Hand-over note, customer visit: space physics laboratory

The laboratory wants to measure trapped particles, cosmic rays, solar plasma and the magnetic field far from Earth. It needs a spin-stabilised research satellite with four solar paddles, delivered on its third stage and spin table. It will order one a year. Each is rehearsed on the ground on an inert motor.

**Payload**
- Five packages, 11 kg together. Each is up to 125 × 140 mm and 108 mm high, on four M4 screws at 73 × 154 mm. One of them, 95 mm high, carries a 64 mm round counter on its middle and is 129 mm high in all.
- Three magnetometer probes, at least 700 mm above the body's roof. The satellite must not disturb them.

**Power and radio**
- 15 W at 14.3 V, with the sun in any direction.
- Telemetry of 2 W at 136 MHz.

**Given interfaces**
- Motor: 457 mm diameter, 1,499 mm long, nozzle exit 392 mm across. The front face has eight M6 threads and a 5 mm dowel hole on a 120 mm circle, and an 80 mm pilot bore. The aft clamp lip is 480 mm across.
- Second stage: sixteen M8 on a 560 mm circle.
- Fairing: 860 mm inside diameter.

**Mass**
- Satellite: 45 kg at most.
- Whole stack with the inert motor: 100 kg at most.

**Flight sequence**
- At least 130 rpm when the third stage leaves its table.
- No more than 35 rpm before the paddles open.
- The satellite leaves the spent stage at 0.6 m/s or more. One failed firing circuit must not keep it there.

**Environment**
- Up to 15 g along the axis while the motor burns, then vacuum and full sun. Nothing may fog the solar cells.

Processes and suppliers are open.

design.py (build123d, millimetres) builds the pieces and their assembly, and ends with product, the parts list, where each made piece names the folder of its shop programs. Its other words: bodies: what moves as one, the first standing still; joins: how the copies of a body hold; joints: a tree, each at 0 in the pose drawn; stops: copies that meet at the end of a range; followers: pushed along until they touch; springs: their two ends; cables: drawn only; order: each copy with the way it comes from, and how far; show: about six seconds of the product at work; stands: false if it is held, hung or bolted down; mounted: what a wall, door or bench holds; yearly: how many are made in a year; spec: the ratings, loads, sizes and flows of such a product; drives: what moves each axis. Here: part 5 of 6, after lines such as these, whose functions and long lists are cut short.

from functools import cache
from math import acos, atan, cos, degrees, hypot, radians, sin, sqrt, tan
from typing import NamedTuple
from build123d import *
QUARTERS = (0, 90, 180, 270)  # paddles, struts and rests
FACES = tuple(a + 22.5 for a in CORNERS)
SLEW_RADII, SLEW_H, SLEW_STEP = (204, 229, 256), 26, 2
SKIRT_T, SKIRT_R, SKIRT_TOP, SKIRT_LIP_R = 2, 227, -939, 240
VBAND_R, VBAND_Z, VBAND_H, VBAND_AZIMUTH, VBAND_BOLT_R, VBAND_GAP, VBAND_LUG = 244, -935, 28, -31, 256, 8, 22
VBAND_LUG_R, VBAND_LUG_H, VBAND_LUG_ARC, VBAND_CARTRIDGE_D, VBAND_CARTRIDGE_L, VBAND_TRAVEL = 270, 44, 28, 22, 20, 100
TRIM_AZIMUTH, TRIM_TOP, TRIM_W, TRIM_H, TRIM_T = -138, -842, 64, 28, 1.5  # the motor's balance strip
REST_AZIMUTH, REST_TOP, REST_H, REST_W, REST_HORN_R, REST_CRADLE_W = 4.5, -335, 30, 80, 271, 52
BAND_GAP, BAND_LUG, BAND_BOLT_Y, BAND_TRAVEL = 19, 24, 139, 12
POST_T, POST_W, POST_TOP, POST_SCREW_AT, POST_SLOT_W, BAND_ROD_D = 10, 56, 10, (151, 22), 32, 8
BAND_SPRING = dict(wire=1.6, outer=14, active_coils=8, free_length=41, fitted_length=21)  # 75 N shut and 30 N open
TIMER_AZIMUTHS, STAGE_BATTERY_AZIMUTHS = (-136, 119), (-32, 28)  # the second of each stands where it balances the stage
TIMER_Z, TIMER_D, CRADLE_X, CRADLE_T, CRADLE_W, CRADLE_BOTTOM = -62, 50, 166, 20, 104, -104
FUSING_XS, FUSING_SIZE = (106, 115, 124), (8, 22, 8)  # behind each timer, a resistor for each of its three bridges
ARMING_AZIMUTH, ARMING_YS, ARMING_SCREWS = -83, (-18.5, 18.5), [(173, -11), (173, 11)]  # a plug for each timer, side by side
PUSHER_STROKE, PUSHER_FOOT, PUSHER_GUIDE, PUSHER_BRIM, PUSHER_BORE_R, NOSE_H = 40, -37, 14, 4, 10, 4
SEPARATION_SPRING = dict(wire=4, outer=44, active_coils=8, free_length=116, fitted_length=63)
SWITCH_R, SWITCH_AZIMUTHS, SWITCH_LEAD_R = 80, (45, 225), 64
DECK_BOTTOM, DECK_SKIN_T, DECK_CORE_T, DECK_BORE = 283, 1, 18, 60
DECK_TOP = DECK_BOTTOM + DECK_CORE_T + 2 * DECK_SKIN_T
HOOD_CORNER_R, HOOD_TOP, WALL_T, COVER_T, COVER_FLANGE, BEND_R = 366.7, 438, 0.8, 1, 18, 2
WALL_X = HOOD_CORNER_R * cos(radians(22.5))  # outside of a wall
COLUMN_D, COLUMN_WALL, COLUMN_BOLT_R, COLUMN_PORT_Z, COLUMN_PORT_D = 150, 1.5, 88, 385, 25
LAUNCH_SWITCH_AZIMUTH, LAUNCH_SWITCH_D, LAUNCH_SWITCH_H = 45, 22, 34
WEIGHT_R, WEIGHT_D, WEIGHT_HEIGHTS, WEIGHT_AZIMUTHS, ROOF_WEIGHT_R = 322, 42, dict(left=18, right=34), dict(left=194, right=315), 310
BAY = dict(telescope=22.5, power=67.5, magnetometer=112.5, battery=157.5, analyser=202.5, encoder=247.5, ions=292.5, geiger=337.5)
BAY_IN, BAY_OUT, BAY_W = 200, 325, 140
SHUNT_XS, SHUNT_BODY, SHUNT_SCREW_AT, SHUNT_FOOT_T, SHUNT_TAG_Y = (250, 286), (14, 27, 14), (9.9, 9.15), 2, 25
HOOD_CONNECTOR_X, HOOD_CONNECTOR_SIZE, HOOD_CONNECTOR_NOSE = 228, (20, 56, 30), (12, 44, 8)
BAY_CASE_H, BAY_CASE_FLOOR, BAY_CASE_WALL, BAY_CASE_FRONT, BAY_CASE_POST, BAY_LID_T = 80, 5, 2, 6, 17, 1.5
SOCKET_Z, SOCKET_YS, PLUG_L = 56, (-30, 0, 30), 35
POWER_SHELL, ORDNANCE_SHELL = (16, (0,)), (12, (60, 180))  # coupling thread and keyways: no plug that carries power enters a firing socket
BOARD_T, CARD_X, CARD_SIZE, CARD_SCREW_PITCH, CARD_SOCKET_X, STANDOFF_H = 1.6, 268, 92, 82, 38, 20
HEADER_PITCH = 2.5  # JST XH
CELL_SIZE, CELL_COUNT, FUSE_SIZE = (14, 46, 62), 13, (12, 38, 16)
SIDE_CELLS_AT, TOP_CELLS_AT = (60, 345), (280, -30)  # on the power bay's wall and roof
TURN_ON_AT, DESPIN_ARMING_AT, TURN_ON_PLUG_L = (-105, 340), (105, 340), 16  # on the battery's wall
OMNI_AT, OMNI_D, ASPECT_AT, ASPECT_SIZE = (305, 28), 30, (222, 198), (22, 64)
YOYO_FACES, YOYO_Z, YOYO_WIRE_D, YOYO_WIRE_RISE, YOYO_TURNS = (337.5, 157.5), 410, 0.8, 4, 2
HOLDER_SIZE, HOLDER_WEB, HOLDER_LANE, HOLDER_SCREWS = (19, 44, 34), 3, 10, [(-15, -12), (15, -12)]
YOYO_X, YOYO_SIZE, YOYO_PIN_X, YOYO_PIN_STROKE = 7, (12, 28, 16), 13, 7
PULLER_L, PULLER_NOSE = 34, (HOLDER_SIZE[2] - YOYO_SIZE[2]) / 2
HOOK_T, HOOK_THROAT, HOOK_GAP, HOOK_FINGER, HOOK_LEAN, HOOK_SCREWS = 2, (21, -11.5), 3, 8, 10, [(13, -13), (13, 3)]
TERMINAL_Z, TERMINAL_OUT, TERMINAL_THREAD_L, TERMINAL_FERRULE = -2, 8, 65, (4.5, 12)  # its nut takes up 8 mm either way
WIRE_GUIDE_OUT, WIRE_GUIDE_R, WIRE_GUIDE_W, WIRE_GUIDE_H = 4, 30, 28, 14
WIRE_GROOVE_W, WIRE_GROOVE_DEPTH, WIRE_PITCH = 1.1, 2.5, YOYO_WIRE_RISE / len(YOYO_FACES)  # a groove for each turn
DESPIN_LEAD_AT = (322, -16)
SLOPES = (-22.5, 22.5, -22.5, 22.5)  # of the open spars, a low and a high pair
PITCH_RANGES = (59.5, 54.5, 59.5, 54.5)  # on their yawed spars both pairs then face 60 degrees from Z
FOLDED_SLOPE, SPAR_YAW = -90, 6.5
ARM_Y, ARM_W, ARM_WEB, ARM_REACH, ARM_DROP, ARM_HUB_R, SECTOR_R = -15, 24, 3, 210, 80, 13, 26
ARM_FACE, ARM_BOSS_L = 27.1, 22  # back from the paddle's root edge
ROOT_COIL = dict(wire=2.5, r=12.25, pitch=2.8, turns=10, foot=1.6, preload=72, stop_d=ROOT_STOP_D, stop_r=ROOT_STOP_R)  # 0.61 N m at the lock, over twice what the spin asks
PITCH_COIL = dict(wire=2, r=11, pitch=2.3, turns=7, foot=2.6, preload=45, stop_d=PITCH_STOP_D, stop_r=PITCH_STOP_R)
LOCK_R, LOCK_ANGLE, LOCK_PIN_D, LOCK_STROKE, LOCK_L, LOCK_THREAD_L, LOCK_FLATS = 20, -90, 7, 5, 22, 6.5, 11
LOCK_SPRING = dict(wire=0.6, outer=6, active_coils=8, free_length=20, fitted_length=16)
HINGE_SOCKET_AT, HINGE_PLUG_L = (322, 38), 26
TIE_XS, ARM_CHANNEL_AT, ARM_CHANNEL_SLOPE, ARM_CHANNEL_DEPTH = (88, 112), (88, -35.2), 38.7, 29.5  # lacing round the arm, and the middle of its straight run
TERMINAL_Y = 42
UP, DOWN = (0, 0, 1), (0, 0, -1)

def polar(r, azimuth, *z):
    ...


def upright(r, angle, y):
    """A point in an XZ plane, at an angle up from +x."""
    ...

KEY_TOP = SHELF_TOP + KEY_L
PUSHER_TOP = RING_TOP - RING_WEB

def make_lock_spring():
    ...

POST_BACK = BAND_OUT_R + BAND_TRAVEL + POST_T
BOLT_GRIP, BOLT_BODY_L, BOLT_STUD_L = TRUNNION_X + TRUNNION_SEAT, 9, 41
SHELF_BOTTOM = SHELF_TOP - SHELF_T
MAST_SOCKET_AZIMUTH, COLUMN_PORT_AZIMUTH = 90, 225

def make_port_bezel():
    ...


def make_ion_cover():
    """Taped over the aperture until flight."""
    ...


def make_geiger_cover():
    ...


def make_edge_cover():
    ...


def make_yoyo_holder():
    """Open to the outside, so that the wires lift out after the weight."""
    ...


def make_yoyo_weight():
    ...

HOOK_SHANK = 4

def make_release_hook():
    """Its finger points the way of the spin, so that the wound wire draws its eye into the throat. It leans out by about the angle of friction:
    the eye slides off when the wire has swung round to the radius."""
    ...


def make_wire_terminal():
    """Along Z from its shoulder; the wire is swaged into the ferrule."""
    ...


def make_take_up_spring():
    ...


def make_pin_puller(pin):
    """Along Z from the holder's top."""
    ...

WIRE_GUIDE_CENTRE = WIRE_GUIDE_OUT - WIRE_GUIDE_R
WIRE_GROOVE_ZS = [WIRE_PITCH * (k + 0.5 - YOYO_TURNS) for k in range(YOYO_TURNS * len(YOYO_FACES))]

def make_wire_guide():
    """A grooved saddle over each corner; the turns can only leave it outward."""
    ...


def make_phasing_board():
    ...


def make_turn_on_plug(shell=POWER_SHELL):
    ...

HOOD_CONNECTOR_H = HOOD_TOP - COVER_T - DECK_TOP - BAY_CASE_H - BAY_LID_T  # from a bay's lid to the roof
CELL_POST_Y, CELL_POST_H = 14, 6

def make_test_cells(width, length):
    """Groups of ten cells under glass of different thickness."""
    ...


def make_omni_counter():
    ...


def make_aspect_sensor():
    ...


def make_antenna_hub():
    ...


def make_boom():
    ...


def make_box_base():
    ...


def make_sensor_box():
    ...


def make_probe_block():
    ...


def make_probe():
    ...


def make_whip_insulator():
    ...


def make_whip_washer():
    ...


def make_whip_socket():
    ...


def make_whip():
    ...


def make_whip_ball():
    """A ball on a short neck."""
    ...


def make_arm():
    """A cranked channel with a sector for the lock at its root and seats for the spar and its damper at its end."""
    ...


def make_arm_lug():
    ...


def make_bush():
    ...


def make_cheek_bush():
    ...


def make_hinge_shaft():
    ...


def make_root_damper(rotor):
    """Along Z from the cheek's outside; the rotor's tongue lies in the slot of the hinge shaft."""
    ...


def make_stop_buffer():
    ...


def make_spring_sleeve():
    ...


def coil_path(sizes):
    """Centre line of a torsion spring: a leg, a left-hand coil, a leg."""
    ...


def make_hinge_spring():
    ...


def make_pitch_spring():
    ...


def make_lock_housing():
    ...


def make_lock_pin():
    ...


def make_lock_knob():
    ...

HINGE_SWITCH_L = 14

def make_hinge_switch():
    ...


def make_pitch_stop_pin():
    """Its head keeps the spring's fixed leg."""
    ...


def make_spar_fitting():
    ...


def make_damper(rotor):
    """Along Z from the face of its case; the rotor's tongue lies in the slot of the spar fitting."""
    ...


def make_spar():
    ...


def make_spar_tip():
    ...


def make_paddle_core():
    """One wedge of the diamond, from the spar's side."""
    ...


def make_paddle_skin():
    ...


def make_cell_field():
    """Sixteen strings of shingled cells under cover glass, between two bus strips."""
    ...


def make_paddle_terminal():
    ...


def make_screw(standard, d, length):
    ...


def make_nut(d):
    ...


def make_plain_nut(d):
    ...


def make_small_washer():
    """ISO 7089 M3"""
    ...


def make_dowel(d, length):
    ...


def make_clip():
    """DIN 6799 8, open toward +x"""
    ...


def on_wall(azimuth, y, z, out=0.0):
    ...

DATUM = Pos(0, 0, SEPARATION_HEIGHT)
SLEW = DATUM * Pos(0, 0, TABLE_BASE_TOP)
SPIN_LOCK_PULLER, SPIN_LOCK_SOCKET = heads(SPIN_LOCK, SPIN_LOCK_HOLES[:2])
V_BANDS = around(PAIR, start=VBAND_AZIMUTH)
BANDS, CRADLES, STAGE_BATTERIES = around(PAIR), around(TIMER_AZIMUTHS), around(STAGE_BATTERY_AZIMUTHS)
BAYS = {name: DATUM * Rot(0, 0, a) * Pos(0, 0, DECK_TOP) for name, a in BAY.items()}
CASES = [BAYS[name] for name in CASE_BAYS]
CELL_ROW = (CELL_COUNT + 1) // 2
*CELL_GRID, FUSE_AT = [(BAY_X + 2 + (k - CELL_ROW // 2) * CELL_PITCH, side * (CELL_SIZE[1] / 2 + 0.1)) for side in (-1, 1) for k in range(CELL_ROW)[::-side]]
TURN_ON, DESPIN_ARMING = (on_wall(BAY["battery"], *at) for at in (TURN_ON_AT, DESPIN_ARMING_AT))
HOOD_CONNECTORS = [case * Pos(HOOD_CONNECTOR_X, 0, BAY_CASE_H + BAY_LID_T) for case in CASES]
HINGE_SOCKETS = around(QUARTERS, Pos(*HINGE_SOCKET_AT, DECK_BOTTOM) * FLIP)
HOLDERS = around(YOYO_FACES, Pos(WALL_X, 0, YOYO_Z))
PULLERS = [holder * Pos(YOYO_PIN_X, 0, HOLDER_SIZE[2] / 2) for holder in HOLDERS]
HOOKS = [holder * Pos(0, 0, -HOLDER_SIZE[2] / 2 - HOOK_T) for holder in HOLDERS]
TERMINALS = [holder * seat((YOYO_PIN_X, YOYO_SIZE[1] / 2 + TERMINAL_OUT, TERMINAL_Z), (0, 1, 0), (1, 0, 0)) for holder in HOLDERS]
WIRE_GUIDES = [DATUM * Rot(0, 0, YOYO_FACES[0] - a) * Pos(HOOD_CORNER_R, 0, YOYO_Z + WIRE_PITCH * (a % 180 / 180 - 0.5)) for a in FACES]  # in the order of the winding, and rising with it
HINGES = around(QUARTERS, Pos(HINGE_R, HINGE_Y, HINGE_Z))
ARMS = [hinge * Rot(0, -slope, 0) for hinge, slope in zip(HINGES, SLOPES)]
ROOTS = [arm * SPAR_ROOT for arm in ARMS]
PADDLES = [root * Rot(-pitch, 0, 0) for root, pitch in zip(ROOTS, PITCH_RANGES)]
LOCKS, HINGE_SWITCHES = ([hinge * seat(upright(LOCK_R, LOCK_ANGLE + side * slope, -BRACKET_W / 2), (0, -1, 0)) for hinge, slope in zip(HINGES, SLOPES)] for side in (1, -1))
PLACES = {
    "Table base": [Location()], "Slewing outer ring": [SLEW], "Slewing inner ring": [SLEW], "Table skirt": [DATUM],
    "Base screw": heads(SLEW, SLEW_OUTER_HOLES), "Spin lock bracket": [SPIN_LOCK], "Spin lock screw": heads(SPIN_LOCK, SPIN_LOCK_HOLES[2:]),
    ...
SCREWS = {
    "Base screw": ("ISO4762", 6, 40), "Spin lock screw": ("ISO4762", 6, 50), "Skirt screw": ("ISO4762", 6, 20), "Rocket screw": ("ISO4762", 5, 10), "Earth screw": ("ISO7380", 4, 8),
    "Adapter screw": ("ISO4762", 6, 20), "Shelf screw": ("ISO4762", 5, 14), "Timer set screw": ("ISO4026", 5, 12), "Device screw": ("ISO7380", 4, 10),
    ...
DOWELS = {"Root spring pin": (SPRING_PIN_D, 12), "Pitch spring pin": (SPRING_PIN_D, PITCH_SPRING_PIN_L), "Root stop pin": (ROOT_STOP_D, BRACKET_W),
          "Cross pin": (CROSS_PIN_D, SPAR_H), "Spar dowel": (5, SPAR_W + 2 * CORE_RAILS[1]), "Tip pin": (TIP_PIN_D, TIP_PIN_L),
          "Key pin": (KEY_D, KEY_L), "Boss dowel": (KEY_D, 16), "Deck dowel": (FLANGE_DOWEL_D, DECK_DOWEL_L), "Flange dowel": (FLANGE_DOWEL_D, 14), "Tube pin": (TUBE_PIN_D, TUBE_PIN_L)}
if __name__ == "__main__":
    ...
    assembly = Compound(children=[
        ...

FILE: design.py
        *[at * make_turn_on_plug(ORDNANCE_SHELL) for at in PLACES["Despin arming plug"]],  # Despin arming plug
        *[at * make_wire_guide() for at in PLACES["Wire guide"]],  # Wire guide
        *[at * make_yoyo_holder() for at in PLACES["Yoyo holder"]],  # Yoyo holder
        *[at * make_screw(*SCREWS["Holder screw"]) for at in PLACES["Holder screw"]],  # Holder screw
        *[at * make_release_hook() for at in PLACES["Release hook"]],  # Release hook
        *[at * make_screw(*SCREWS["Hook screw"]) for at in PLACES["Hook screw"]],  # Hook screw
        *[at * make_wire_terminal() for at in PLACES["Wire terminal"]],  # Wire terminal
        *[at * make_take_up_spring() for at in PLACES["Take up spring"]],  # Take up spring
        *[at * make_small_washer() for at in PLACES["Take up washer"]],  # Take up washer
        *[at * make_nut(3) for at in PLACES["Take up nut"]],  # Take up nut
        *[at * make_yoyo_weight() for at in PLACES["Yoyo weight"]],  # Yoyo weight
        *[at * make_pin_puller(False) for at in PLACES["Pin puller"]],  # Pin puller
        *[at * make_pin_puller(True) for at in PLACES["Despin pin"]],  # Despin pin
        *[at * make_port_bezel() for at in PLACES["Port bezel"]],  # Port bezel
        *[at * make_screw(*SCREWS["Bezel screw"]) for at in PLACES["Bezel screw"]],  # Bezel screw
        *[at * make_plain_nut(3) for at in PLACES["Bezel nut"]],  # Bezel nut
        *[at * make_edge_cover() for at in PLACES["Edge cover"]],  # Edge cover
        *[at * make_ion_cover() for at in PLACES["Ion cover"]],  # Ion cover
        *[at * make_geiger_cover() for at in PLACES["Geiger cover"]],  # Geiger cover
        *[at * make_test_cells(45, 104) for at in PLACES["Side test cells"]],  # Side test cells
        *[at * make_test_cells(40, 85) for at in PLACES["Top test cells"]],  # Top test cells
        *[at * make_omni_counter() for at in PLACES["Omni counter"]],  # Omni counter
        *[at * make_aspect_sensor() for at in PLACES["Aspect sensor"]],  # Aspect sensor
        *[at * make_antenna_hub() for at in PLACES["Antenna hub"]],  # Antenna hub
        *[at * make_screw(*SCREWS["Hub screw"]) for at in PLACES["Hub screw"]],  # Hub screw
        *[at * make_phasing_board() for at in PLACES["Phasing board"]],  # Phasing board
        *[at * make_screw(*SCREWS["Phasing screw"]) for at in PLACES["Phasing screw"]],  # Phasing screw
        *[at * make_boom() for at in PLACES["Boom"]],  # Boom
        *[at * make_box_base() for at in PLACES["Box base"]],  # Box base
        *[at * make_sensor_box() for at in PLACES["Sensor box"]],  # Sensor box
        *[at * make_probe_block() for at in PLACES["Probe block"]],  # Probe block
        *[at * make_screw(*SCREWS["Box screw"]) for at in PLACES["Box screw"]],  # Box screw
        *[at * make_screw(*SCREWS["Probe block screw"]) for at in PLACES["Probe block screw"]],  # Probe block screw
        *[at * make_probe() for at in PLACES["Fluxgate probe"]],  # Fluxgate probe
        *[at * make_whip_insulator() for at in PLACES["Whip insulator"]],  # Whip insulator
        *[at * make_whip_socket() for at in PLACES["Whip socket"]],  # Whip socket
        *[at * make_whip_washer() for at in PLACES["Whip washer"]],  # Whip washer
        *[at * make_nut(8) for at in PLACES["Whip nut"]],  # Whip nut
        *[at * make_whip() for at in PLACES["Whip"]],  # Whip
        *[at * make_whip_ball() for at in PLACES["Whip ball"]],  # Whip ball
        *[at * make_arm() for at in PLACES["Arm"]],  # Arm
        *[at * make_arm_lug() for at in PLACES["Arm lug"]],  # Arm lug
        *[at * make_damper(False) for at in PLACES["Pitch damper"]],  # Pitch damper
        *[at * make_damper(True) for at in PLACES["Damper rotor"]],  # Damper rotor
        *[at * make_screw(*SCREWS["Damper screw"]) for at in PLACES["Damper screw"]],  # Damper screw
        *[at * make_bush() for at in PLACES["Bush"]],  # Bush
        *[at * make_hinge_spring() for at in PLACES["Hinge spring"]],  # Hinge spring
        *[at * make_pitch_spring() for at in PLACES["Pitch spring"]],  # Pitch spring
        *[at * make_spring_sleeve() for at in PLACES["Spring sleeve"]],  # Spring sleeve
        *[at * make_dowel(*DOWELS["Root spring pin"]) for at in PLACES["Root spring pin"]],  # Root spring pin
        *[at * make_dowel(*DOWELS["Pitch spring pin"]) for at in PLACES["Pitch spring pin"]],  # Pitch spring pin
        *[at * make_dowel(*DOWELS["Root stop pin"]) for at in PLACES["Root stop pin"]],  # Root stop pin
        *[at * make_stop_buffer() for at in PLACES["Stop buffer"]],  # Stop buffer
        *[at * make_pitch_stop_pin() for at in PLACES["Pitch stop pin"]],  # Pitch stop pin
        *[at * make_hinge_shaft() for at in PLACES["Hinge shaft"]],  # Hinge shaft
        *[at * make_screw(*SCREWS["Shaft screw"]) for at in PLACES["Shaft screw"]],  # Shaft screw
        *[at * make_cheek_bush() for at in PLACES["Cheek bush"]],  # Cheek bush
        *[at * make_root_damper(False) for at in PLACES["Root damper"]],  # Root damper
        *[at * make_root_damper(True) for at in PLACES["Root damper rotor"]],  # Root damper rotor
        *[at * make_screw(*SCREWS["Root damper screw"]) for at in PLACES["Root damper screw"]],  # Root damper screw
        *[at * make_lock_housing() for at in PLACES["Lock housing"]],  # Lock housing
        *[at * make_lock_pin() for at in PLACES["Lock pin"]],  # Lock pin
        *[at * make_lock_spring() for at in PLACES["Lock spring"]],  # Lock spring
        *[at * make_lock_knob() for at in PLACES["Lock knob"]],  # Lock knob
        *[at * make_hinge_switch() for at in PLACES["Hinge switch"]],  # Hinge switch
        *[at * make_spar_fitting() for at in PLACES["Spar fitting"]],  # Spar fitting
        *[at * make_clip() for at in PLACES["Spar clip"]],  # Spar clip
        *[at * make_spar() for at in PLACES["Spar"]],  # Spar
        *[at * make_dowel(*DOWELS["Cross pin"]) for at in PLACES["Cross pin"]],  # Cross pin
        *[at * make_dowel(*DOWELS["Spar dowel"]) for at in PLACES["Spar dowel"]],  # Spar dowel
        *[at * make_dowel(*DOWELS["Tip pin"]) for at in PLACES["Tip pin"]],  # Tip pin
        *[at * make_spar_tip() for at in PLACES["Spar tip"]],  # Spar tip
        *[at * make_screw(*SCREWS["Tip screw"]) for at in PLACES["Tip screw"]],  # Tip screw
        *[at * make_paddle_core() for at in PLACES["Paddle core"]],  # Paddle core
        *[at * make_paddle_skin() for at in PLACES["Paddle skin"]],  # Paddle skin
        *[at * make_cell_field() for at in PLACES["Cell field"]],  # Cell field
        *[at * make_paddle_terminal() for at in PLACES["Paddle terminal"]],  # Paddle terminal
    ])


# ---------------------------------------------------------------- product

def named(piece, *numbers):
    """Names of those copies of the piece, or of all."""
    return [f"{piece}-{n}" for n in numbers or range(1, len(PLACES[piece]) + 1)]


def share(piece, k, of=4):
    """The copies of the piece that belong to the k-th of so many like units."""
    each = len(PLACES[piece]) // of
    return named(piece, *range(each * (k - 1) + 1, each * k + 1))


def place(copy):
    piece, _, number = copy.rpartition("-")
    return PLACES[piece][int(number) - 1]


def point(frame, *xyz):
    return [round(v, 3) for v in (frame * Pos(*xyz)).position]


def way(frame, *xyz):
    return [round(v, 6) for v in (frame * Pos(*xyz)).position - frame.position]


def put(copies, travel, local=UP):
    """Steps that bring each copy in from a way of its own frame; those that come the same way share a step."""
    steps = {}
    for copy in named(copies) if isinstance(copies, str) else copies:
        steps.setdefault(tuple(way(place(copy), *local)), []).append(copy)
    return [{"put": names, "from": list(direction), "travel": travel} for direction, names in steps.items()]


def screw_in(*pieces):
    """Steps for all the copies of a kind of screw, or for those listed."""
    return [step for p in pieces for step in put(p, SCREWS[p if isinstance(p, str) else p[0].rpartition("-")[0]][2] + 2)]


def lead_in(copy, *moves):
    """A step of several straight moves in the copy's frame, from its place outward."""
    return {"put": [copy], "path": [way(place(copy), *move) for move in moves]}


def built_aside(name, steps, direction, travel):
    return [{"group": name, "steps": steps}, {"put": [f"@{name}"], "from": list(direction), "travel": travel}]


def first(copy):
    return [{"put": [copy]}]


def together(fixed, moving, k, travel, local=UP):
    """The two parts of a bought unit."""
    return [{"put": [f"{fixed}-{k}", f"{moving}-{k}"], "from": way(PLACES[fixed][k - 1], *local), "travel": travel}]


OUT, IN, SIDE, OTHER_SIDE = (1, 0, 0), (-1, 0, 0), (0, 1, 0), (0, -1, 0)
FOUR, TWO = (1, 2, 3, 4), (1, 2)


def case_steps(k, name):
    boards = {1: [("Power board-1", 1)], 2: [("Encoder board-1", 2), ("Programmer board-1", 3)], 3: []}[k]
    sockets = {1: named("Socket", 1, 2, 3), 2: named("Socket", 4, 5) + named("Firing socket"), 3: named("Socket", 6, 7, 8)}[k]
    steps = first(f"Bay case-{k}") + put(sockets, 12) + (put("Shunt resistor", 80) + screw_in("Shunt screw") if k == 1 else [])
    for board, level in boards:
        steps += put(share("Standoff", level, 3), 85) + put([board], 65)
    steps += screw_in(share("Card screw", k, 2)) if boards else [step for cell in named("Battery fuse") + named("Cell") for step in put([cell], 80)]
    steps += built_aside(f"{name} lid", first(f"Bay lid-{k}") + put([f"Hood socket-{k}"], 10) + screw_in(share("Hood socket screw", k, 3)), UP, 10)
    return built_aside(name, steps + screw_in(share("Lid screw", k, 3)), UP, 150)


def yoyo_steps(k):
    steps = first(f"Yoyo weight-{k}") + put([f"Wire terminal-{k}"], 70) + put([f"Take up spring-{k}"], 32) + put([f"Take up washer-{k}"], 16) + put([f"Take up nut-{k}"], 16)
    return built_aside(f"weight {k}", steps, way(HOLDERS[k - 1], *OUT), 20)


def paddle_steps(k):
    arm, root = ARMS[k - 1], ROOTS[k - 1]
    one = lambda piece: named(piece, k)
    return [
        *built_aside(f"arm {k}", first(f"Arm-{k}") + together("Pitch damper", "Damper rotor", k, 55) + screw_in(one("Damper screw")) + put(one("Bush"), 30, DOWN)
                     + put(one("Root spring pin"), 10, DOWN) + put(one("Arm lug"), 10) + put(one("Hinge spring"), 30) + put(one("Spring sleeve"), 32), way(arm, 1, 0, 0), 80),
        *put(one("Hinge shaft"), 85, DOWN), *put(one("Shaft screw"), 25), *together("Root damper", "Root damper rotor", k, 10), *screw_in(share("Root damper screw", k)),
        {"put": one("Stop buffer"), "from": way(arm, *upright(1, 60, 0)), "travel": 20}, *put(one("Root stop pin"), 75),
        *built_aside(f"lock {k}", first(f"Lock housing-{k}") + put(one("Lock spring"), 25, DOWN) + put(one("Lock pin"), 35, DOWN) + put(one("Lock knob"), 10), way(LOCKS[k - 1], *UP), 15),
        *put(one("Hinge switch"), 12),
        *built_aside(f"fitting {k}", first(f"Spar fitting-{k}") + put(one("Pitch spring pin"), 8, DOWN), way(root, *OUT), 40),
        *put(one("Spar clip"), 25, IN), *put(one("Pitch spring"), 50), *put(one("Pitch stop pin"), 40),
        *built_aside(f"paddle {k}", first(f"Spar-{k}") + put(share("Spar dowel", k), 25) + put(share("Paddle core", k), 15, SIDE) + put(share("Paddle skin", k), 10)
                     + put(share("Cell field", k), 10) + put(one("Paddle terminal"), 10) + put(one("Tip pin"), 10) + put(one("Spar tip"), 10) + put(one("Tip screw"), 65), way(root, *OUT), 35),
        *put(one("Cross pin"), 30), *put(one("Hinge plug"), 10),
    ]


SATELLITE_STEPS = [
    *first("Deck core-1"), *put(["Deck skin-1"], 10, DOWN), *put(["Deck skin-2"], 10), *put("Deck sleeve", 22), *put("Bay insert", 22), *put("Edge insert", 14), *put("Hinge socket", 22),
    *put(named("Column flange", 1, 2), 10), *put("Deck dowel", 38), *screw_in("Deck screw"),
    *put("Lower column", 20, DOWN), *put(["Tube pin-2"], 8), *put("Rim band", 30, DOWN), *put("Strut", 240, DOWN), *screw_in("Strut screw"),
    *put(["Column flange-3"], 20, DOWN), *put(["Tube pin-1"], 8), *put(named("Flange dowel", 1, 2), 10),
    *[step for k in FOUR for step in built_aside(f"bracket {k}", first(f"Hinge bracket-{k}") + put(share("Cheek bush", k), 10, DOWN), way(HINGES[k - 1], *OUT), 70)],
    *screw_in("Bracket screw", "Tie screw"), *put("Upper column", 20), *put("Column grommet", 10), *put("Mast socket", 12), *put("Mast socket nut", 10),
    *put(["Column flange-4"], 20, DOWN), *put(named("Tube pin", 3, 4), 8), *put(named("Flange dowel", 3, 4), 10),
    *put("Right balance weight", 10), *put("Launch switch", 10), *put("Spin switch", 10), *screw_in("Weight screw", "Launch switch screw", "Spin switch screw"),
    *built_aside("cone", first("Cone-1") + put("Cone collar", 20, DOWN) + screw_in("Collar screw") + put("Collar nut", 8), DOWN, 200), *screw_in("Cone screw"),
    *built_aside("base", first("Separation ring-1") + put("Transmitter case", 10) + screw_in("Transmitter screw") + put("Transmitter board", 30)
                 + screw_in("Transmitter board screw") + put("Transmitter lid", 10) + put("Lid grommet", 10) + screw_in("Transmitter lid screw") + put("Separation switch", 40), DOWN, 60),
    *screw_in("Ring screw", "Foot screw"),
    *[step for k, name in enumerate(("power unit", "encoder", "battery"), 1) for step in case_steps(k, name)],
    *[step for piece in ("Cosmic ray telescope", "Magnetometer electronics", "Plasma analyser", "Ion electron detector", "Geiger package") for step in put(piece, 150)],
    *screw_in("Bay screw"), *put("Plug", 10), *put("Firing plug", 10),
    *built_aside("hood", first("Top cover-1") + put("Roof grommet", 10) + put("Hood plug", 10, DOWN) + screw_in("Hood plug screw")
                 + put("Roof seat", 10, DOWN) + put("Left balance weight", 10) + screw_in("Roof weight screw")
                 + put("Front wall", 30, OTHER_SIDE) + put("Rear wall", 30, SIDE)
                 + put("Wire guide", 10, OUT) + put("Yoyo holder", 10, OUT) + screw_in("Holder screw") + put("Release hook", 10, DOWN) + screw_in("Hook screw")
                 + [step for k in TWO for step in yoyo_steps(k)]
                 + [step for k in TWO for step in together("Pin puller", "Despin pin", k, 20)]
                 + put("Turn on socket", 12) + put("Turn on socket nut", 10) + put("Despin socket", 12) + put("Despin socket nut", 10)
                 + put("Port bezel", 10) + screw_in("Bezel screw") + put("Bezel nut", 8)
                 + put("Side test cells", 10) + put("Top test cells", 10) + put("Omni counter", 40) + put("Aspect sensor", 35), UP, 160),
    *screw_in("Wall screw"), *put("Jack washer", 10), *screw_in("Jackscrew"),
    *put("Ion cover", 10), *put("Geiger cover", 10), *put("Edge cover", 10), lead_in("Mast plug-1", (0, 0, 30), (80, 0, 0)),
    *built_aside("mast", first("Antenna hub-1") + put("Whip insulator", 10) + put("Whip socket", 45) + put("Whip washer", 20, DOWN) + put("Whip nut", 18)
                 + put("Phasing board", 50) + screw_in("Phasing screw") + put("Boom", 25) + put(["Tube pin-5"], 8)
                 + built_aside("magnetometer", first("Box base-1") + put("Box grommet", 10) + put("Probe block", 10) + screw_in("Probe block screw") + put("Fluxgate probe", 42, DOWN)
                               + put("Sensor box", 50) + screw_in("Box screw"), UP, 25) + put(["Tube pin-6"], 8), UP, 10),
    *screw_in("Hub screw"), *put("Whip", 10), *put("Whip ball", 10),
    *[step for k in FOUR for step in paddle_steps(k)], *[step for copy in named("Trim weight") for step in put([copy], 10)], *screw_in("Trim screw"),
]

ORDER = [
    *first("Table base-1"), *together("Slewing outer ring", "Slewing inner ring", 1, 10), *screw_in("Base screw"),
    *put("Table skirt", 10), *put("Clamp ring", 700), *screw_in("Skirt screw"),
    *put("Spin lock bracket", 40, OUT), *screw_in("Spin lock screw"), *together("Spin lock puller", "Spin lock pin", 1, 20), *put("Spin lock socket", 12), *put("Spin lock plug", 10),
    *put("Rocket bracket", 10, OUT), *screw_in("Rocket screw"), *put("Spin rocket", 15),
    *put("Skirt grommet", 10), *put("Table socket", 12), *put("Table socket nut", 10), *put("Table plug", 10), *put("Lead clip", 10, OUT),
    *built_aside("third stage", first("Motor-1") + put("Foil sleeve", 300) + put("Foil cap", 140) + [{"put": ["Trim strip-1"], "from": polar(1, TRIM_AZIMUTH, 0), "travel": 10}]
                 + [{"put": [pad], "from": polar(1, a + REST_AZIMUTH, 0), "travel": 10} for pad, a in zip(named("Rest pad"), QUARTERS)]
                 + put("Rest block", 10, OUT) + put("Rest gusset", 10, OUT) + put("Cord guide", 10, OUT) + put("Cord cutter", 10, OUT), UP, 640),
    *put("V band", VBAND_TRAVEL, SIDE), *[step for k in TWO for step in together("V band bolt head", "V band bolt stud", k, 75)],
    *built_aside("adapter", first("Adapter-1") + put("Boss dowel", 12, DOWN) + put("Shelf", 30, DOWN) + screw_in("Shelf screw") + put("Key pin", 30)
                 + put("Timer cradle", 10, DOWN) + put("Stage battery", 10, DOWN) + put("Arming plug", 10, DOWN) + screw_in("Device screw") + put("Fusing resistor", 10, DOWN)
                 + built_aside("guard", first("Band guard-1") + screw_in("Earth screw") + put("Earth nut", 8), UP, 35) + put("Bolt catcher", 60) + screw_in("Catcher screw")
                 + put("Timer", 50) + put("Timer set screw", 20)
                 + put("Band post", 60) + screw_in("Post screw"), UP, 70),
    *screw_in("Adapter screw"), *put("Separation spring", 50), *put("Pusher", 75), *put("Pusher bolt", 85), *put("Pusher nose", 10),
    *built_aside("satellite", SATELLITE_STEPS, UP, 60),
    *[lead_in(band, (BAND_TRAVEL - 0.2, 0, 0), (0, 0, 44.5), (120, 0, 0)) for band in named("Band half")], *put("Head trunnion", 26), *put("Stud trunnion", 26),
    *put("Band washer", 40), *put("Band spring", 45), *put("Band rod", 60),
    *[step for k in TWO for step in together("Explosive bolt head", "Explosive bolt stud", k, 145)], *put("Catcher plug", 16),
    *put("Turn on plug", 10), *put("Despin arming plug", 10),
]

TABLE = [c for p in ("Table base", "Slewing outer ring", "Base screw", "Spin lock bracket", "Spin lock screw", "Spin lock puller", "Spin lock socket", "Spin lock plug") for c in named(p)]
MOVING = {
    "spin lock": ["Spin lock pin-1"], "pusher": ["Pusher-1", "Pusher nose-1"],
    **{f"v band {k}": [f"V band-{k}", f"V band bolt head-{k}", f"V band bolt stud-{3 - k}"] for k in TWO},
    **{f"band {k}": [f"Band half-{k}", f"Band rod-{k}", f"Head trunnion-{k}", f"Stud trunnion-{k}", f"Explosive bolt head-{k}", f"Explosive bolt stud-{3 - k}"] for k in TWO},
    **{f"yoyo {k}": [f"{p}-{k}" for p in ("Yoyo weight", "Wire terminal", "Take up spring", "Take up washer", "Take up nut")] for k in TWO},
    **{f"despin pin {k}": [f"Despin pin-{k}"] for k in TWO},
    **{f"lock {k}": [f"Lock pin-{k}", f"Lock knob-{k}"] for k in FOUR},
    **{f"arm {k}": [f"{p}-{k}" for p in ("Arm", "Arm lug", "Bush", "Root spring pin", "Pitch stop pin", "Pitch spring", "Pitch damper", "Damper screw",
                                         "Hinge shaft", "Shaft screw", "Root damper rotor")] for k in FOUR},
    **{f"paddle {k}": [c for p in ("Spar fitting", "Pitch spring pin", "Spar clip", "Spar", "Cross pin", "Spar dowel", "Tip pin", "Spar tip", "Tip screw", "Paddle core", "Paddle skin",
                                   "Cell field", "Paddle terminal", "Damper rotor") for c in share(p, k)] for k in FOUR},
}
TAKEN = {c for copies in (TABLE, *MOVING.values()) for c in copies}
PIECES_IN_ORDER = list(PLACES)
STAGE_FROM, SATELLITE_FROM = (PIECES_IN_ORDER.index(piece) for piece in ("Motor", "Deck core"))
STACK = {"turntable": PIECES_IN_ORDER[:STAGE_FROM], "stage": PIECES_IN_ORDER[STAGE_FROM:SATELLITE_FROM], "satellite": PIECES_IN_ORDER[SATELLITE_FROM:]}
BODIES = {"table": TABLE, **{body: [c for p in pieces for c in named(p) if c not in TAKEN] for body, pieces in STACK.items()}, **MOVING}


def joined(kind, copies, to):
    """Each copy to its share of the others, or all to one."""
    copies, to = (named(c) if isinstance(c, str) else c for c in (copies, to))
    return [[copy, to[k * len(to) // len(copies)], kind] for k, copy in enumerate(copies)]

JOINS = [
    # Epoxy film and paste; the three covers are only taped on until flight
    *joined("glue", "Foil sleeve", "Motor"), *joined("glue", "Foil cap", "Motor"), *joined("glue", "Trim strip", "Motor"),
    *joined("glue", "Rest pad", "Foil sleeve"), *joined("glue", "Rest block", "Rest pad"), *joined("glue", "Rest gusset", "Rest pad"), *joined("glue", "Rest gusset", "Rest block"),
    *joined("glue", "Cord guide", "Foil sleeve"), *joined("glue", "Cord cutter", "Foil sleeve"), *joined("glue", "Deck skin", "Deck core"),
    *joined("glue", "Fusing resistor", "Shelf"), *joined("glue", "Lead clip", "Table skirt"), *joined("glue", "Roof seat", "Top cover"),
    *[join for insert in ("Deck sleeve", "Bay insert", "Edge insert", "Hinge socket") for join in joined("glue", insert, "Deck core")],
    *joined("glue", named("Column flange", 1, 3), "Lower column"), *joined("glue", named("Column flange", 2, 4), "Upper column"),
    *joined("glue", ["Front wall-1", "Rear wall-1", "Top test cells-1", "Omni counter-1", "Aspect sensor-1"], "Top cover"),
    *joined("glue", named("Wire guide", 4, 5, 6, 7, 8) + ["Side test cells-1"], "Rear wall"),
    *joined("glue", named("Wire guide", 1, 2, 3, 4, 8) + ["Ion cover-1", "Geiger cover-1", "Edge cover-1"], "Front wall"),
    *joined("glue", named("Cell") + named("Battery fuse"), ["Bay case-3"]), *joined("glue", ["Antenna hub-1", "Box base-1"], "Boom"), *joined("glue", "Fluxgate probe", "Probe block"),
    *joined("glue", "Paddle core", "Spar"), *joined("glue", "Paddle skin", "Paddle core"), *joined("glue", "Cell field", "Paddle skin"),
    *joined("glue", "Paddle terminal", named("Paddle core", 1, 3, 5, 7)),
    *joined("snap", "Lid grommet", "Transmitter lid"), *joined("snap", "Roof grommet", "Top cover"), *joined("snap", "Box grommet", "Box base"),
    *joined("snap", "Column grommet", "Upper column"), *joined("snap", "Skirt grommet", "Table skirt"),
    *joined("press", "Bush", "Arm"), *joined("press", "Cheek bush", "Hinge bracket"), *joined("press", "Root spring pin", "Arm"), *joined("press", "Pitch stop pin", "Arm"),
    *joined("press", "Root stop pin", "Hinge bracket"), *joined("press", "Pitch spring pin", "Spar fitting"), *joined("press", "Spar dowel", "Spar"),
    *joined("press", "Cross pin", "Spar"), *joined("press", "Cross pin", "Spar fitting"), *joined("press", "Tip pin", "Spar"),
    *joined("press", "Stop buffer", "Root stop pin"), *joined("press", "Key pin", "Adapter"), *joined("press", "Boss dowel", "Adapter"), *joined("press", "Pusher nose", "Pusher"),
    *joined("press", "Deck dowel", ["Column flange-2"]), *joined("press", "Flange dowel", named("Column flange", 3, 4)),
    *joined("press", "Tube pin", [*named("Column flange", 3, 1, 2, 4), "Antenna hub-1", "Box base-1"]),
]

FOLDED = {f"root {k}": FOLDED_SLOPE - SLOPES[k - 1] for k in FOUR}
FLAT = {f"pitch {k}": PITCH_RANGES[k - 1] for k in FOUR}
JOINTS = [
    {"name": "spin lock", "type": "slide", "on": "table", "moves": "spin lock", "at": point(SPIN_LOCK_PULLER, 0, 0, 0), "axis": way(SPIN_LOCK_PULLER, *UP), "range": [0, YOYO_PIN_STROKE]},
    {"name": "spin", "type": "hinge", "on": "table", "moves": "turntable", "at": point(SLEW, 0, 0, SLEW_H / 2), "axis": UP,
     "after": {"spin lock": YOYO_PIN_STROKE}, "holds_by": ["Spin lock pin-1", "Table skirt-1"]},
    # The spin throws the halves of the lower band off. In flight retro-rockets then draw the table away; the inert stage is lifted off it
    *[{"name": f"v band {k}", "type": "slide", "on": "turntable", "moves": f"v band {k}", "at": point(V_BANDS[k - 1], 0, VBAND_R, VBAND_Z), "axis": way(V_BANDS[k - 1], *SIDE),
       "range": [0, VBAND_TRAVEL], "comes_out": True, "holds_by": [f"V band bolt head-{k}", f"V band bolt stud-{k}"]} for k in TWO],
    {"name": "staging", "type": "slide", "on": "turntable", "moves": "stage", "at": point(DATUM, 0, 0, SKIRT_TOP), "axis": UP, "range": [0, 640], "comes_out": True,
     "after": {f"v band {k}": VBAND_TRAVEL for k in TWO}, "holds_by": ["V band-1", "Motor-1"]},
    *[{"name": f"band {k}", "type": "slide", "on": "stage", "moves": f"band {k}", "at": point(BANDS[k - 1], POST_BACK - POST_T / 2, 0, 0), "axis": way(BANDS[k - 1], *OUT),
       "range": [0, BAND_TRAVEL], "holds_by": [f"Explosive bolt head-{k}", f"Explosive bolt stud-{k}"]} for k in TWO],
    {"name": "separation", "type": "slide", "on": "stage", "moves": "satellite", "at": point(DATUM, 0, 0, 0), "axis": UP, "range": [0, 300], "comes_out": True,
     "after": {f"band {k}": BAND_TRAVEL for k in TWO}, "holds_by": ["Band half-1", "Separation ring-1"]},
    {"name": "pusher", "type": "slide", "on": "stage", "moves": "pusher", "at": point(DATUM, 0, 0, PUSHER_FOOT), "axis": UP, "range": [0, PUSHER_STROKE]},
    *[{"name": f"despin pin {k}", "type": "slide", "on": "satellite", "moves": f"despin pin {k}", "at": point(PULLERS[k - 1], 0, 0, 0), "axis": UP, "range": [0, YOYO_PIN_STROKE]} for k in TWO],
    # A weight leaves straight out, then swings on its unwinding wire; only its first move is a joint
    *[{"name": f"yoyo {k}", "type": "slide", "on": "satellite", "moves": f"yoyo {k}", "at": point(HOLDERS[k - 1], YOYO_PIN_X, 0, 0), "axis": way(HOLDERS[k - 1], *OUT),
       "range": [0, 200], "comes_out": True, "after": {f"despin pin {k}": YOYO_PIN_STROKE}, "holds_by": [f"Despin pin-{k}", f"Yoyo weight-{k}"]} for k in TWO],
    *[{"name": f"lock {k}", "type": "slide", "on": "satellite", "moves": f"lock {k}", "at": point(LOCKS[k - 1], 0, 0, 0), "axis": way(LOCKS[k - 1], *UP), "range": [0, LOCK_STROKE]} for k in FOUR],
    # Open, the lock holds an arm. Folded, a nylon cord at 350 N holds the tips on their rests; it is drawn cut
    *[{"name": f"root {k}", "type": "hinge", "on": "satellite", "moves": f"arm {k}", "at": point(HINGES[k - 1], 0, ARM_Y, 0), "axis": way(HINGES[k - 1], *OTHER_SIDE),
       "range": [FOLDED[f"root {k}"], 0], "after": {f"lock {k}": LOCK_STROKE, f"pitch {k}": FLAT[f"pitch {k}"]}, "holds_by": [f"Lock pin-{k}", f"Arm-{k}"]} for k in FOUR],
    *[{"name": f"pitch {k}", "type": "hinge", "on": f"arm {k}", "moves": f"paddle {k}", "at": point(ROOTS[k - 1], -ARM_FACE - ARM_BOSS_L / 2, 0, 0), "axis": way(ROOTS[k - 1], *OUT),
       "range": [0, FLAT[f"pitch {k}"]]} for k in FOUR],
]
STOPS = [
    *[{"joint": f"band {k}", "at": BAND_TRAVEL, "between": [f"Band half-{k}", f"Band post-{k}"]} for k in TWO],
    {"joint": "staging", "at": 0, "between": ["Motor-1", "Table skirt-1"]},
    {"joint": "separation", "at": 0, "between": ["Separation ring-1", "Adapter-1"]},
    {"joint": "pusher", "at": PUSHER_STROKE, "between": ["Pusher-1", "Pusher bolt-1"]},
    *[stop for k in FOUR for stop in (
        {"joint": f"root {k}", "at": 0, "between": [f"Arm-{k}", f"Stop buffer-{k}"]},
        {"joint": f"root {k}", "at": FOLDED[f"root {k}"], "between": [f"Spar tip-{k}", f"Rest block-{k}"]},
        {"joint": f"pitch {k}", "at": 0, "between": [f"Spar fitting-{k}", f"Pitch stop pin-{k}"]},
        {"joint": f"pitch {k}", "at": FLAT[f"pitch {k}"], "between": [f"Spar fitting-{k}", f"Pitch stop pin-{k}"]},
        {"joint": f"lock {k}", "at": 0, "between": [f"Lock knob-{k}", f"Lock housing-{k}"]},
        {"joint": f"lock {k}", "at": LOCK_STROKE, "between": [f"Lock pin-{k}", f"Lock housing-{k}"]})],
]


def coil_ends(copy, length, lower, upper):
    return {"copy": copy, "from": [lower, point(place(copy), 0, 0, 0)], "to": [upper, point(place(copy), 0, 0, length)]}


def leg_tips(copy, sizes, moving, fixed):
    start, _, end = coil_path(sizes)
    return {"copy": copy, "from": [fixed, point(place(copy), *(end @ 1))], "to": [moving, point(place(copy), *(start @ 0))]}


SPRINGS = [
    coil_ends("Separation spring-1", SEPARATION_SPRING["fitted_length"], "stage", "pusher"),
    *[coil_ends(f"Band spring-{k}", BAND_SPRING["fitted_length"], "stage", f"band {k}") for k in TWO],
    *[coil_ends(f"Lock spring-{k}", LOCK_SPRING["fitted_length"], f"lock {k}", "satellite") for k in FOUR],
    *[leg_tips(f"Hinge spring-{k}", ROOT_COIL, f"arm {k}", "satellite") for k in FOUR],
    *[leg_tips(f"Pitch spring-{k}", PITCH_COIL, f"paddle {k}", f"arm {k}") for k in FOUR],
]

# Rails and leads
#     Paddle leads to the hinge plugs, and on to the blocking diodes of the power board. Its limiter holds 19.6 V, and gives the surplus to two 25 W resistors on the case's floor.
#   Battery bus, 14.3 to 19.6 V, 0.85 to 0.6 A: thirteen cells, a 5 A fuse in their case, the turn-on plug on the hood, the ring harness, and a 3 A fuse on the power board.
#     Pulling the turn-on plug parts the battery from the bus; its socket then takes the charger.
#   12 V, 0.9 A from the power board's converter, which stops at 13 V and starts again at 15.6 V: ring harness to the five experiments and the encoder,
#     and from there to the omni counter, the aspect sensor and the transmitter (2 W out).
#   Encoder, middle plug: nine lines from the experiments, and the launch switch.
#     First plug: omni counter, aspect sensor, seven groups of test cells, four hinge switches, separation switches, spin switch, transmitter.
#   Firing lines have connectors of their own, M12 with two keys, and share them with nothing; the harness's power and signal connectors are M16, and M8 at the hinges, with one key.
#   Pin pullers, 1 ohm, all fire at 5 A for 2 ms: each has 9400 uF of its own, which give it 7 A after 2 ms at worst. Firing plug: contacts 1 and 2 the first, 3 and 4 the second.
#     Despin socket: the same on 1 to 4, and the bridges on 5 to 8, which the arming plug joins to them.
#     Three separate things inhibit them: the arming plug, the spin switch that lets the capacitors charge over 105 rpm, and the launch switch that, with the stack spinning,
#     starts the crystal timer's 17 min. The launch switch, the timer and both banks are on the telemetry, which is read before the arming plug goes in.
#   Stage, 18 V, 25 A for a pulse: each battery feeds its own timer, and each timer one of the two bridges in the cord cutter (24 min) and in both bolts (26 min),
#     through a 0.68 ohm fusing resistor for each bridge and the timer's own arming plug. A link behind the two plugs takes the lines of each on to the bolts and the cutter. Both bolts together draw 15.8 A, 7.9 A each (6.7 at 16 V, 6.9 with the other shorted; all fire at 5);
#     a bridge that shorts on firing opens its resistor. Pulling both arming plugs makes them safe.
#   Spin lock, 5 A, by a fixed lead of the launcher, 0.1 s before the spin rockets and the lower band's bolts, 5 A each, in one pulse; the bolts have a 2 s delay.
#     The launcher's plugs take the place of the shorting plugs; the lanyard plug on the skirt pulls off as the table starts to turn. The inert motor has no igniter.
#   Radio, 50 ohm: transmitter to phasing board (SMA at both ends), and four feeds to the whips.
#   Breaks: a plug at each hinge, three connectors under the roof that jackscrews draw together, and the mast's plug and coax, whose loops let the hub be held 250 mm over the roof.

def lead(d, finish, *stops):
    """A cable through (body, point) or (body, point, direction); without one it heads between its neighbours."""
    points = [Vector(stop[1]) for stop in stops]
    chords = [(b - a).normalized() for a, b in zip(points, points[1:])]
    headings = [(a + b).normalized() for a, b in zip(chords[:1] + chords, chords + chords[-1:])]
    return {"d": d, "finish": finish, "through": [[stop[0], list(stop[1]), list(stop[2]) if len(stop) > 2 else [round(v, 4) for v in heading]] for stop, heading in zip(stops, headings)]}


def via(frame, *places, body="satellite"):
    """Stops in a frame: (x, y, z), or (x, y, z, direction)."""
    return [(body, point(frame, *p[:3]), *[way(frame, *v) for v in p[3:]]) for p in places]


def backward(stops):
    return [(body, at, *[[-v for v in direction] for direction in rest]) for body, at, *rest in stops[::-1]]


def round_axis(start, end, r, z, body="satellite"):
    """Stops on the short way round Z, clear of both ends."""
    sweep = (end - start + 180) % 360 - 180
    count = int(abs(sweep) // 30)
    return via(DATUM, *[polar(r, start + sweep * (k + 1) / (count + 1), z) for k in range(count)], body=body)


def into_plug(bay, y, dy=0, dz=0):
    back = BAY_IN - PLUG_L
    return via(BAYS[bay], (back - 8, y + dy, SOCKET_Z + dz, OUT), (back, y + dy, SOCKET_Z + dz, OUT))


def to_bay(start, bay, y, r, z, dy=0, dz=0):
    return round_axis(start, BAY[bay] + degrees(atan(y / BAY_IN)), r, z) + into_plug(bay, y, dy, dz)


def paddle_lead(k):
    """It passes each pivot where its length doesn't change: half way round the paddle's swing, and on the root axis."""
    arm, plug = ARMS[k - 1], HINGE_SOCKETS[k - 1]
    return lead(3.5, "#c9807c rubber",
                *via(PADDLES[k - 1], (-7, TERMINAL_Y, 0, IN), body=f"paddle {k}"),
                *via(ROOTS[k - 1], (-34, 44, -28), (-60, 32, -18), body=f"arm {k}"),
                *via(arm, (134, -4, -100), (126, -26, -96), (128, -34, -78), (116, -21, -60), (66, -20, -17), (56, -33, -18), (46, -22, -32, SIDE), (44, 20, -28), (30, 52, -14), (0, 64, 0), body=f"arm {k}"),
                *via(HINGES[k - 1], (-18, 64, -14)), *via(plug, (0, 0, HINGE_PLUG_L + 16, DOWN), (0, 0, HINGE_PLUG_L, DOWN)))


def hinge_switch_lead(k):
    """Under the bracket to the same plug."""
    past_lock = [(0, -62, -34)] if SLOPES[k - 1] < 0 else [(-18, -58, -24)]
    return lead(2, "white rubber", *via(HINGE_SWITCHES[k - 1], (0, 0, HINGE_SWITCH_L, UP)), *via(HINGES[k - 1], *past_lock, (-40, -40, -27, SIDE), (-40, 30, -27, SIDE)),
                *via(HINGE_SOCKETS[k - 1], (-3, 0, HINGE_PLUG_L + 12, DOWN), (-3, 0, HINGE_PLUG_L, DOWN)))


def up_from_hinge(k, dx, z):
    """From the socket in the deck inward, between two bays."""
    x, y = HINGE_SOCKET_AT
    return via(DATUM * Rot(0, 0, QUARTERS[k - 1]), (x + dx, y, DECK_TOP, UP), (x - 18, y - 14, z), (250, 0, z), (170, 0, z, IN))


def hinge_leads(k):
    return [lead(3.5, "#c9807c rubber", *up_from_hinge(k, 2, 332), *to_bay(QUARTERS[k - 1], "power", SOCKET_YS[2 if k in (2, 3) else 0], 122, 334, dz=4 if k % 2 else -4)),
            lead(2, "white rubber", *up_from_hinge(k, -2.5, 322), *to_bay(QUARTERS[k - 1], "encoder", SOCKET_YS[0], 114, 326, 3 * k - 7.5, -5))]


def lacing(k, x):
    """Cord that ties the paddle's lead into the arm's channel."""
    slope = ARM_CHANNEL_SLOPE
    frame = ARMS[k - 1] * Pos(x, ARM_Y, ARM_CHANNEL_AT[1] - (x - ARM_CHANNEL_AT[0]) * tan(radians(slope))) * Rot(0, slope, 0)
    y, z = ARM_W / 2 + 0.7, ARM_CHANNEL_DEPTH / 2 + 0.9
    turns = [(-y, 0, UP), (-y, z - 1, UP), (1 - y, z, SIDE), (y - 1, z, SIDE), (y, z - 1, DOWN), (y, 1 - z, DOWN), (y - 1, -z, OTHER_SIDE), (1 - y, -z, OTHER_SIDE), (-y, 1 - z, UP), (-y, -1, UP)]
    return lead(1, "#c9807c fabric", *via(frame, *[(0, *p) for p in turns], body=f"arm {k}"))


def ring_link(a, b):
    middle = via(BAYS[a] * Rot(0, 0, 22.5), (128, 0, SOCKET_Z, SIDE))
    return lead(5, "#d8d2c0 fabric", *backward(into_plug(a, 0, 3.5)), *middle, *into_plug(b, 0, -3.5))


def through_port(azimuth, dz):
    """From the deck's bore out through the upper column."""
    return via(DATUM, polar(38, azimuth, COLUMN_PORT_Z - 14 + dz), (*polar(COLUMN_D / 2 - 8, azimuth, COLUMN_PORT_Z + dz), polar(1, azimuth, 0)),
               (*polar(COLUMN_D / 2 + 12, azimuth, COLUMN_PORT_Z + dz), polar(1, azimuth, 0)))


def separation_lead(azimuth, dz):
    hole = azimuth + 20
    return lead(2, "white rubber", *via(DATUM, polar(SWITCH_R - 7, azimuth, KEY_TOP + 10), polar(SWITCH_LEAD_R, azimuth + 10, KEY_TOP + 7), (*polar(SWITCH_LEAD_R, hole, PUSHER_TOP - 4), UP),
                                        (*polar(SWITCH_LEAD_R, hole, 95), UP), (*polar(22, hole, DECK_BOTTOM - 10), UP), (*polar(22, hole, DECK_TOP + 10), UP)),
                *through_port(COLUMN_PORT_AZIMUTH, dz), *into_plug("encoder", SOCKET_YS[0], dz, 1))


def into_hood_plug(k, side, dx=0):
    """Toward one end of the connector under the roof."""
    end, z = side * HOOD_CONNECTOR_SIZE[1] / 2, HOOD_CONNECTOR_H - 10
    return via(HOOD_CONNECTORS[k - 1], (dx, end + side * 10, z, (0, -side, 0)), (dx, end, z, (0, -side, 0)))


def from_hood_socket(k, y=0):
    face, z = -HOOD_CONNECTOR_SIZE[0] / 2, HOOD_CONNECTOR_SIZE[2] / 2
    return via(HOOD_CONNECTORS[k - 1], (face, y, z, IN), (face - 50, y, z, IN))


def despin_leads():
    """From each puller through the roof to the arming plug, on to the encoder's lid, and from there to its third plug."""
    (x, y), top, wall = DESPIN_LEAD_AT, YOYO_Z + HOLDER_SIZE[2] / 2 + PULLER_L, DATUM * Rot(0, 0, BAY["battery"])
    first_puller, second_puller = (via(DATUM * Rot(0, 0, a), (WALL_X + YOYO_PIN_X - 7, 0, top - 12, IN), (x, y, HOOD_TOP, DOWN), (x - 14, y, 426, IN)) for a in YOYO_FACES)
    down = lambda dy: via(wall, (270, DESPIN_ARMING_AT[0] + dy, 400, DOWN)) + via(DESPIN_ARMING, (dy, 0, -34, UP), (dy, 0, -9, UP))
    return [
        lead(2, "white rubber", *first_puller, *via(DATUM, polar(200, -30, 430)), *round_axis(-30, 190, 190, 430), *via(DATUM, polar(215, 185, 428)), *down(3)),
        lead(2, "white rubber", *second_puller, *via(wall, (280, 40, 426)), *down(-3)),
        lead(3, "white rubber", *backward(down(0)), *via(DATUM, polar(215, 190, 422), polar(200, 220, 424)), *into_hood_plug(2, -1)),
        lead(3, "white rubber", *from_hood_socket(2, 10), *via(BAYS["encoder"], (148, 22, 76, DOWN)), *into_plug("encoder", SOCKET_YS[2], 0, 4)),
    ]


def instrument_leads():
    """From what the hood carries to the power unit's lid, and from there round to the encoder's first plug."""
    back = lambda y: via(HOOD_CONNECTORS[0], *[(HOOD_CONNECTOR_SIZE[0] / 2 + out, y, HOOD_CONNECTOR_H - 12, IN) for out in (10, 0)])
    return [
        lead(2, "white rubber", *via(PLACES["Omni counter"][0], (-OMNI_D / 2, 0, -14, IN)), *via(DATUM, polar(215, 8, 426), polar(200, 30, 426), polar(205, 48, 426)), *into_hood_plug(1, -1, -4)),
        lead(2, "white rubber", *via(PLACES["Aspect sensor"][0], (0, -ASPECT_SIZE[1] / 2, -14, OTHER_SIDE)), *into_hood_plug(1, -1, 4)),
        lead(2, "white rubber", *via(PLACES["Top test cells"][0], (0, 0, 0, DOWN), (-12, 4, -12, IN)), *back(-16)),
        lead(2, "white rubber", *via(on_wall(BAY["power"], SIDE_CELLS_AT[0], SIDE_CELLS_AT[1] + 48), (0, 0, 0, DOWN), (0, 0, -10, DOWN), (-24, 22, -56)), *back(16)),
        lead(4, "white rubber", *from_hood_socket(1), *to_bay(BAY["power"] + 10, "encoder", SOCKET_YS[0], 134, 398, 0, 4.5)),
    ]


def from_switch(frame):
    return via(frame, (-LAUNCH_SWITCH_D / 2, 0, LAUNCH_SWITCH_H - 6, IN), (170 - WEIGHT_R, 0, 40, IN))


def column_loop(start, r, z, rise):
    """A turn of slack inside the upper column."""
    return via(DATUM, *[polar(r, start + a, z + rise * a / 360) for a in range(0, 301, 60)])


def pigtail(case, y, card):
    level = point(card, 0, 0, BOARD_T)[2] - point(case, 0, 0, 0)[2]
    drop = [(BAY_IN + 17, y, SOCKET_Z - 9, DOWN), (BAY_IN + 25, y, level + 9)] if level < SOCKET_Z - 20 else []
    return lead(2, "red rubber", *via(case, (BAY_IN + 9, y, SOCKET_Z, OUT), *drop, (CARD_X - CARD_SOCKET_X, y, level, DOWN)))


def post(at, height, side):
    return (at[0], at[1] + side * CELL_POST_Y, BAY_CASE_FLOOR + height + CELL_POST_H / 2)


def plus_side(k):
    """The cells stand turn about, and the string crosses to the second row at its back."""
    return (-1) ** (k % CELL_ROW)


def cell_link(k):
    a, b = Vector(post(CELL_GRID[k], CELL_SIZE[2], plus_side(k))), Vector(post(CELL_GRID[k + 1], CELL_SIZE[2], -plus_side(k + 1)))
    gap = (b - a).normalized() * 2.5
    return lead(1.5, "silver", *via(BAYS["battery"], tuple(a + gap), tuple(b - gap)))


def battery_leads():
    """Minus to the bus socket, and on to the first for the charger; plus through the fuse and the first socket to the turn-on plug, and back by the third to the bus."""
    case, front, (to_plug, bus, from_plug) = BAYS["battery"], BAY_IN + 9, SOCKET_YS
    minus, plus = post(CELL_GRID[0], CELL_SIZE[2], -plus_side(0)), post(CELL_GRID[-1], CELL_SIZE[2], plus_side(CELL_COUNT - 1))
    (x, near, z), (_, far, _) = (post(FUSE_AT, FUSE_SIZE[2], side) for side in (-1, 1))
    top = z + CELL_POST_H / 2
    return [
        lead(1.5, "black rubber", *via(case, (minus[0] - 2.5, minus[1], minus[2] + 2, IN), (front + 4, minus[1] / 2, minus[2] + 2), (front + 2, bus - 12, SOCKET_Z + 8), (front, bus - 3, SOCKET_Z))),
        lead(1.5, "red rubber", *via(case, (plus[0] - 2.5, plus[1], plus[2], IN), (x, near, plus[2] - 12, DOWN), (x, near, top, DOWN))),
        lead(1.5, "red rubber", *via(case, (x, far, top, UP), (front + 3, bus + 12, 40), (front + 3, to_plug + 12, 44), (front, to_plug, SOCKET_Z - 3))),
        *[lead(1.5, finish, *via(case, (front, y, SOCKET_Z + 3), (front + 3, (y + bus) / 2, SOCKET_Z + 5), (front, bus + y / 10, SOCKET_Z + 3)))
          for y, finish in ((to_plug, "black rubber"), (from_plug, "red rubber"))],
        lead(3, "red rubber", *via(TURN_ON, (0, 0, -9, DOWN), (0, 0, -30, DOWN)), *via(case, (270, -100, 90, UP), (240, -70, 122)), *into_hood_plug(3, -1)),
        *[lead(3, "red rubber", *from_hood_socket(3, y / 3), *via(case, (148, 0.7 * y, 76, DOWN)), *into_plug("battery", y)) for y in (to_plug, from_plug)],
    ]


def yoyo_wire(k):
    """From its eye in the hook through the guides' grooves to the terminal in the weight; wound against the spin, so that its pull brakes."""
    (x, y), r, sides = HOOK_THROAT, WIRE_GUIDE_R - WIRE_GROOVE_DEPTH + YOYO_WIRE_D / 2 + 0.05, len(FACES) // len(YOYO_FACES)
    eye = [(-12, 1), (-HOOK_SHANK, -0.7, SIDE), (0, -0.7, SIDE), (0.7, 1, UP), (0, HOOK_T + 0.7, OTHER_SIDE), (-HOOK_SHANK, HOOK_T + 0.7, OTHER_SIDE), (-14, HOOK_T)]
    stops = via(HOOKS[k - 1], *[(x + HOOK_GAP / 2, y + dy, *rest) for dy, *rest in eye])
    for half_turn, z in enumerate(WIRE_GROOVE_ZS):
        side = (k - 1 + half_turn) % len(YOYO_FACES)
        if half_turn:  # through the lane of a holder
            stops += via(HOLDERS[side], *[(HOLDER_WEB + 0.6, end * HOLDER_SIZE[1] / 2, z - WIRE_PITCH / 2, OTHER_SIDE) for end in (1, -1)])
        for guide in WIRE_GUIDES[sides * side:sides * (side + 1)]:
            stops += via(guide * Pos(WIRE_GUIDE_CENTRE, 0, z), *[(*polar(r, a, 0), polar(1, a - 90, 0)) for a in (22.5, -22.5)])
    return lead(YOYO_WIRE_D, "stainless steel", *stops, *via(TERMINALS[k - 1], (0, 0, TERMINAL_FERRULE[1], DOWN), body=f"yoyo {k}"))


def shunt_leads(k):
    """From both tags of a resistor up round the power board's edge to its header."""
    x, edge = SHUNT_XS[k - 1], CARD_SIZE / 2
    top = BAY_CASE_FLOOR + STANDOFF_H + BOARD_T
    return [lead(1.2, "red rubber", *via(CASES[0], (x, side * SHUNT_TAG_Y, BAY_CASE_FLOOR + SHUNT_BODY[2] / 2, (0, side, 0)), (x, side * (edge + 6), top - 4, UP), (x, side * 36, top + 28),
                                         (CARD_X + CARD_SOCKET_X, side * k * HEADER_PITCH, top + 14, DOWN), (CARD_X + CARD_SOCKET_X, side * k * HEADER_PITCH, top, DOWN))) for side in (-1, 1)]


def on_stage(frame, *places):
    return via(frame, *places, body="stage")


def on_turntable(frame, *places):
    return via(frame, *places, body="turntable")


def at_timer(k, side, x, dz):
    """Away from one side of a timer."""
    y, outward = side * sqrt((TIMER_D / 2) ** 2 - dz ** 2), (0, side, 0)
    return on_stage(CRADLES[k - 1], (x, y, TIMER_Z + dz, outward), (x, y + 6 * side, TIMER_Z + dz, outward))


def battery_to_timer(k, dz, finish):
    side = 2 * k - 3
    return lead(2, finish, *on_stage(STAGE_BATTERIES[k - 1], (140, side * 56, dz - 52, (0, side, 0))), *backward(at_timer(k, -side, 145, dz)))


def round_neck(start, end, r, z):
    """Under the shelf, inside the timers and batteries."""
    sense = 90 if (end - start) % 360 < 180 else -90
    ends = [on_stage(DATUM, (*polar(r, a, z), polar(1, a + sense, 0))) for a in (start, end)]
    return ends[0] + round_axis(start, end, r, z, "stage") + ends[1]


def into_arming_plug(side, x, z):
    return on_stage(ARMING, (x - 14, side * 50, z), (x, side * 36, z, (0, -side, 0)))


def fusing_leads(k):
    """From the back of a timer through its three resistors, and on as one cable to its own arming plug."""
    frame, side, z = CRADLES[k - 1], 2 * k - 3, SHELF_BOTTOM - FUSING_SIZE[2] / 2
    tag, ahead = side * (FUSING_SIZE[1] / 2 + 3), (0, -side, 0)
    splice = (FUSING_XS[1] - 3, -side * 36, z - 8, ahead)
    between = round_neck(TIMER_AZIMUTHS[1] - 35, ARMING_AZIMUTH + 35, 118, -44) if k == 2 else []
    return [
        *[lead(1.5, "red rubber", *on_stage(frame, (CRADLE_X + CRADLE_T - 48, side * (x - 104) / 1.2, TIMER_Z, IN), (x, 2 * tag, z - 12, UP), (x, tag, z, ahead))) for x in FUSING_XS],
        *[lead(1.5, "white rubber", *on_stage(frame, (x, -tag, z, ahead), splice)) for x in FUSING_XS],
        lead(3, "white rubber", *on_stage(frame, splice), *between, *into_arming_plug(side, 169, -44)),
        lead(1.5, "black rubber", *on_stage(frame, (CRADLE_X + CRADLE_T - 48, -side * 8, TIMER_Z, IN), splice)),  # the return
    ]


def bolt_lead(k):
    """From the arming plug, and up round the shelf's rim."""
    band = BANDS[k - 1]
    under = on_stage(band, (30, 150, -48)) + round_neck(95, 200, 110, -52) + round_neck(215, ARMING_AZIMUTH - 40, 104, -62) + into_arming_plug(-1, 176, -51) if k == 1 else on_stage(ARMING, (177, -36, -38, SIDE))
    return lead(2, "#c9807c rubber", *via(band, (BOLT_GRIP + BOLT_BODY_L + 5, BAND_BOLT_Y + 7, 0, SIDE), body=f"band {k}"), *on_stage(band, (48, 168, -4), (52, 184, -26, DOWN)), *under)
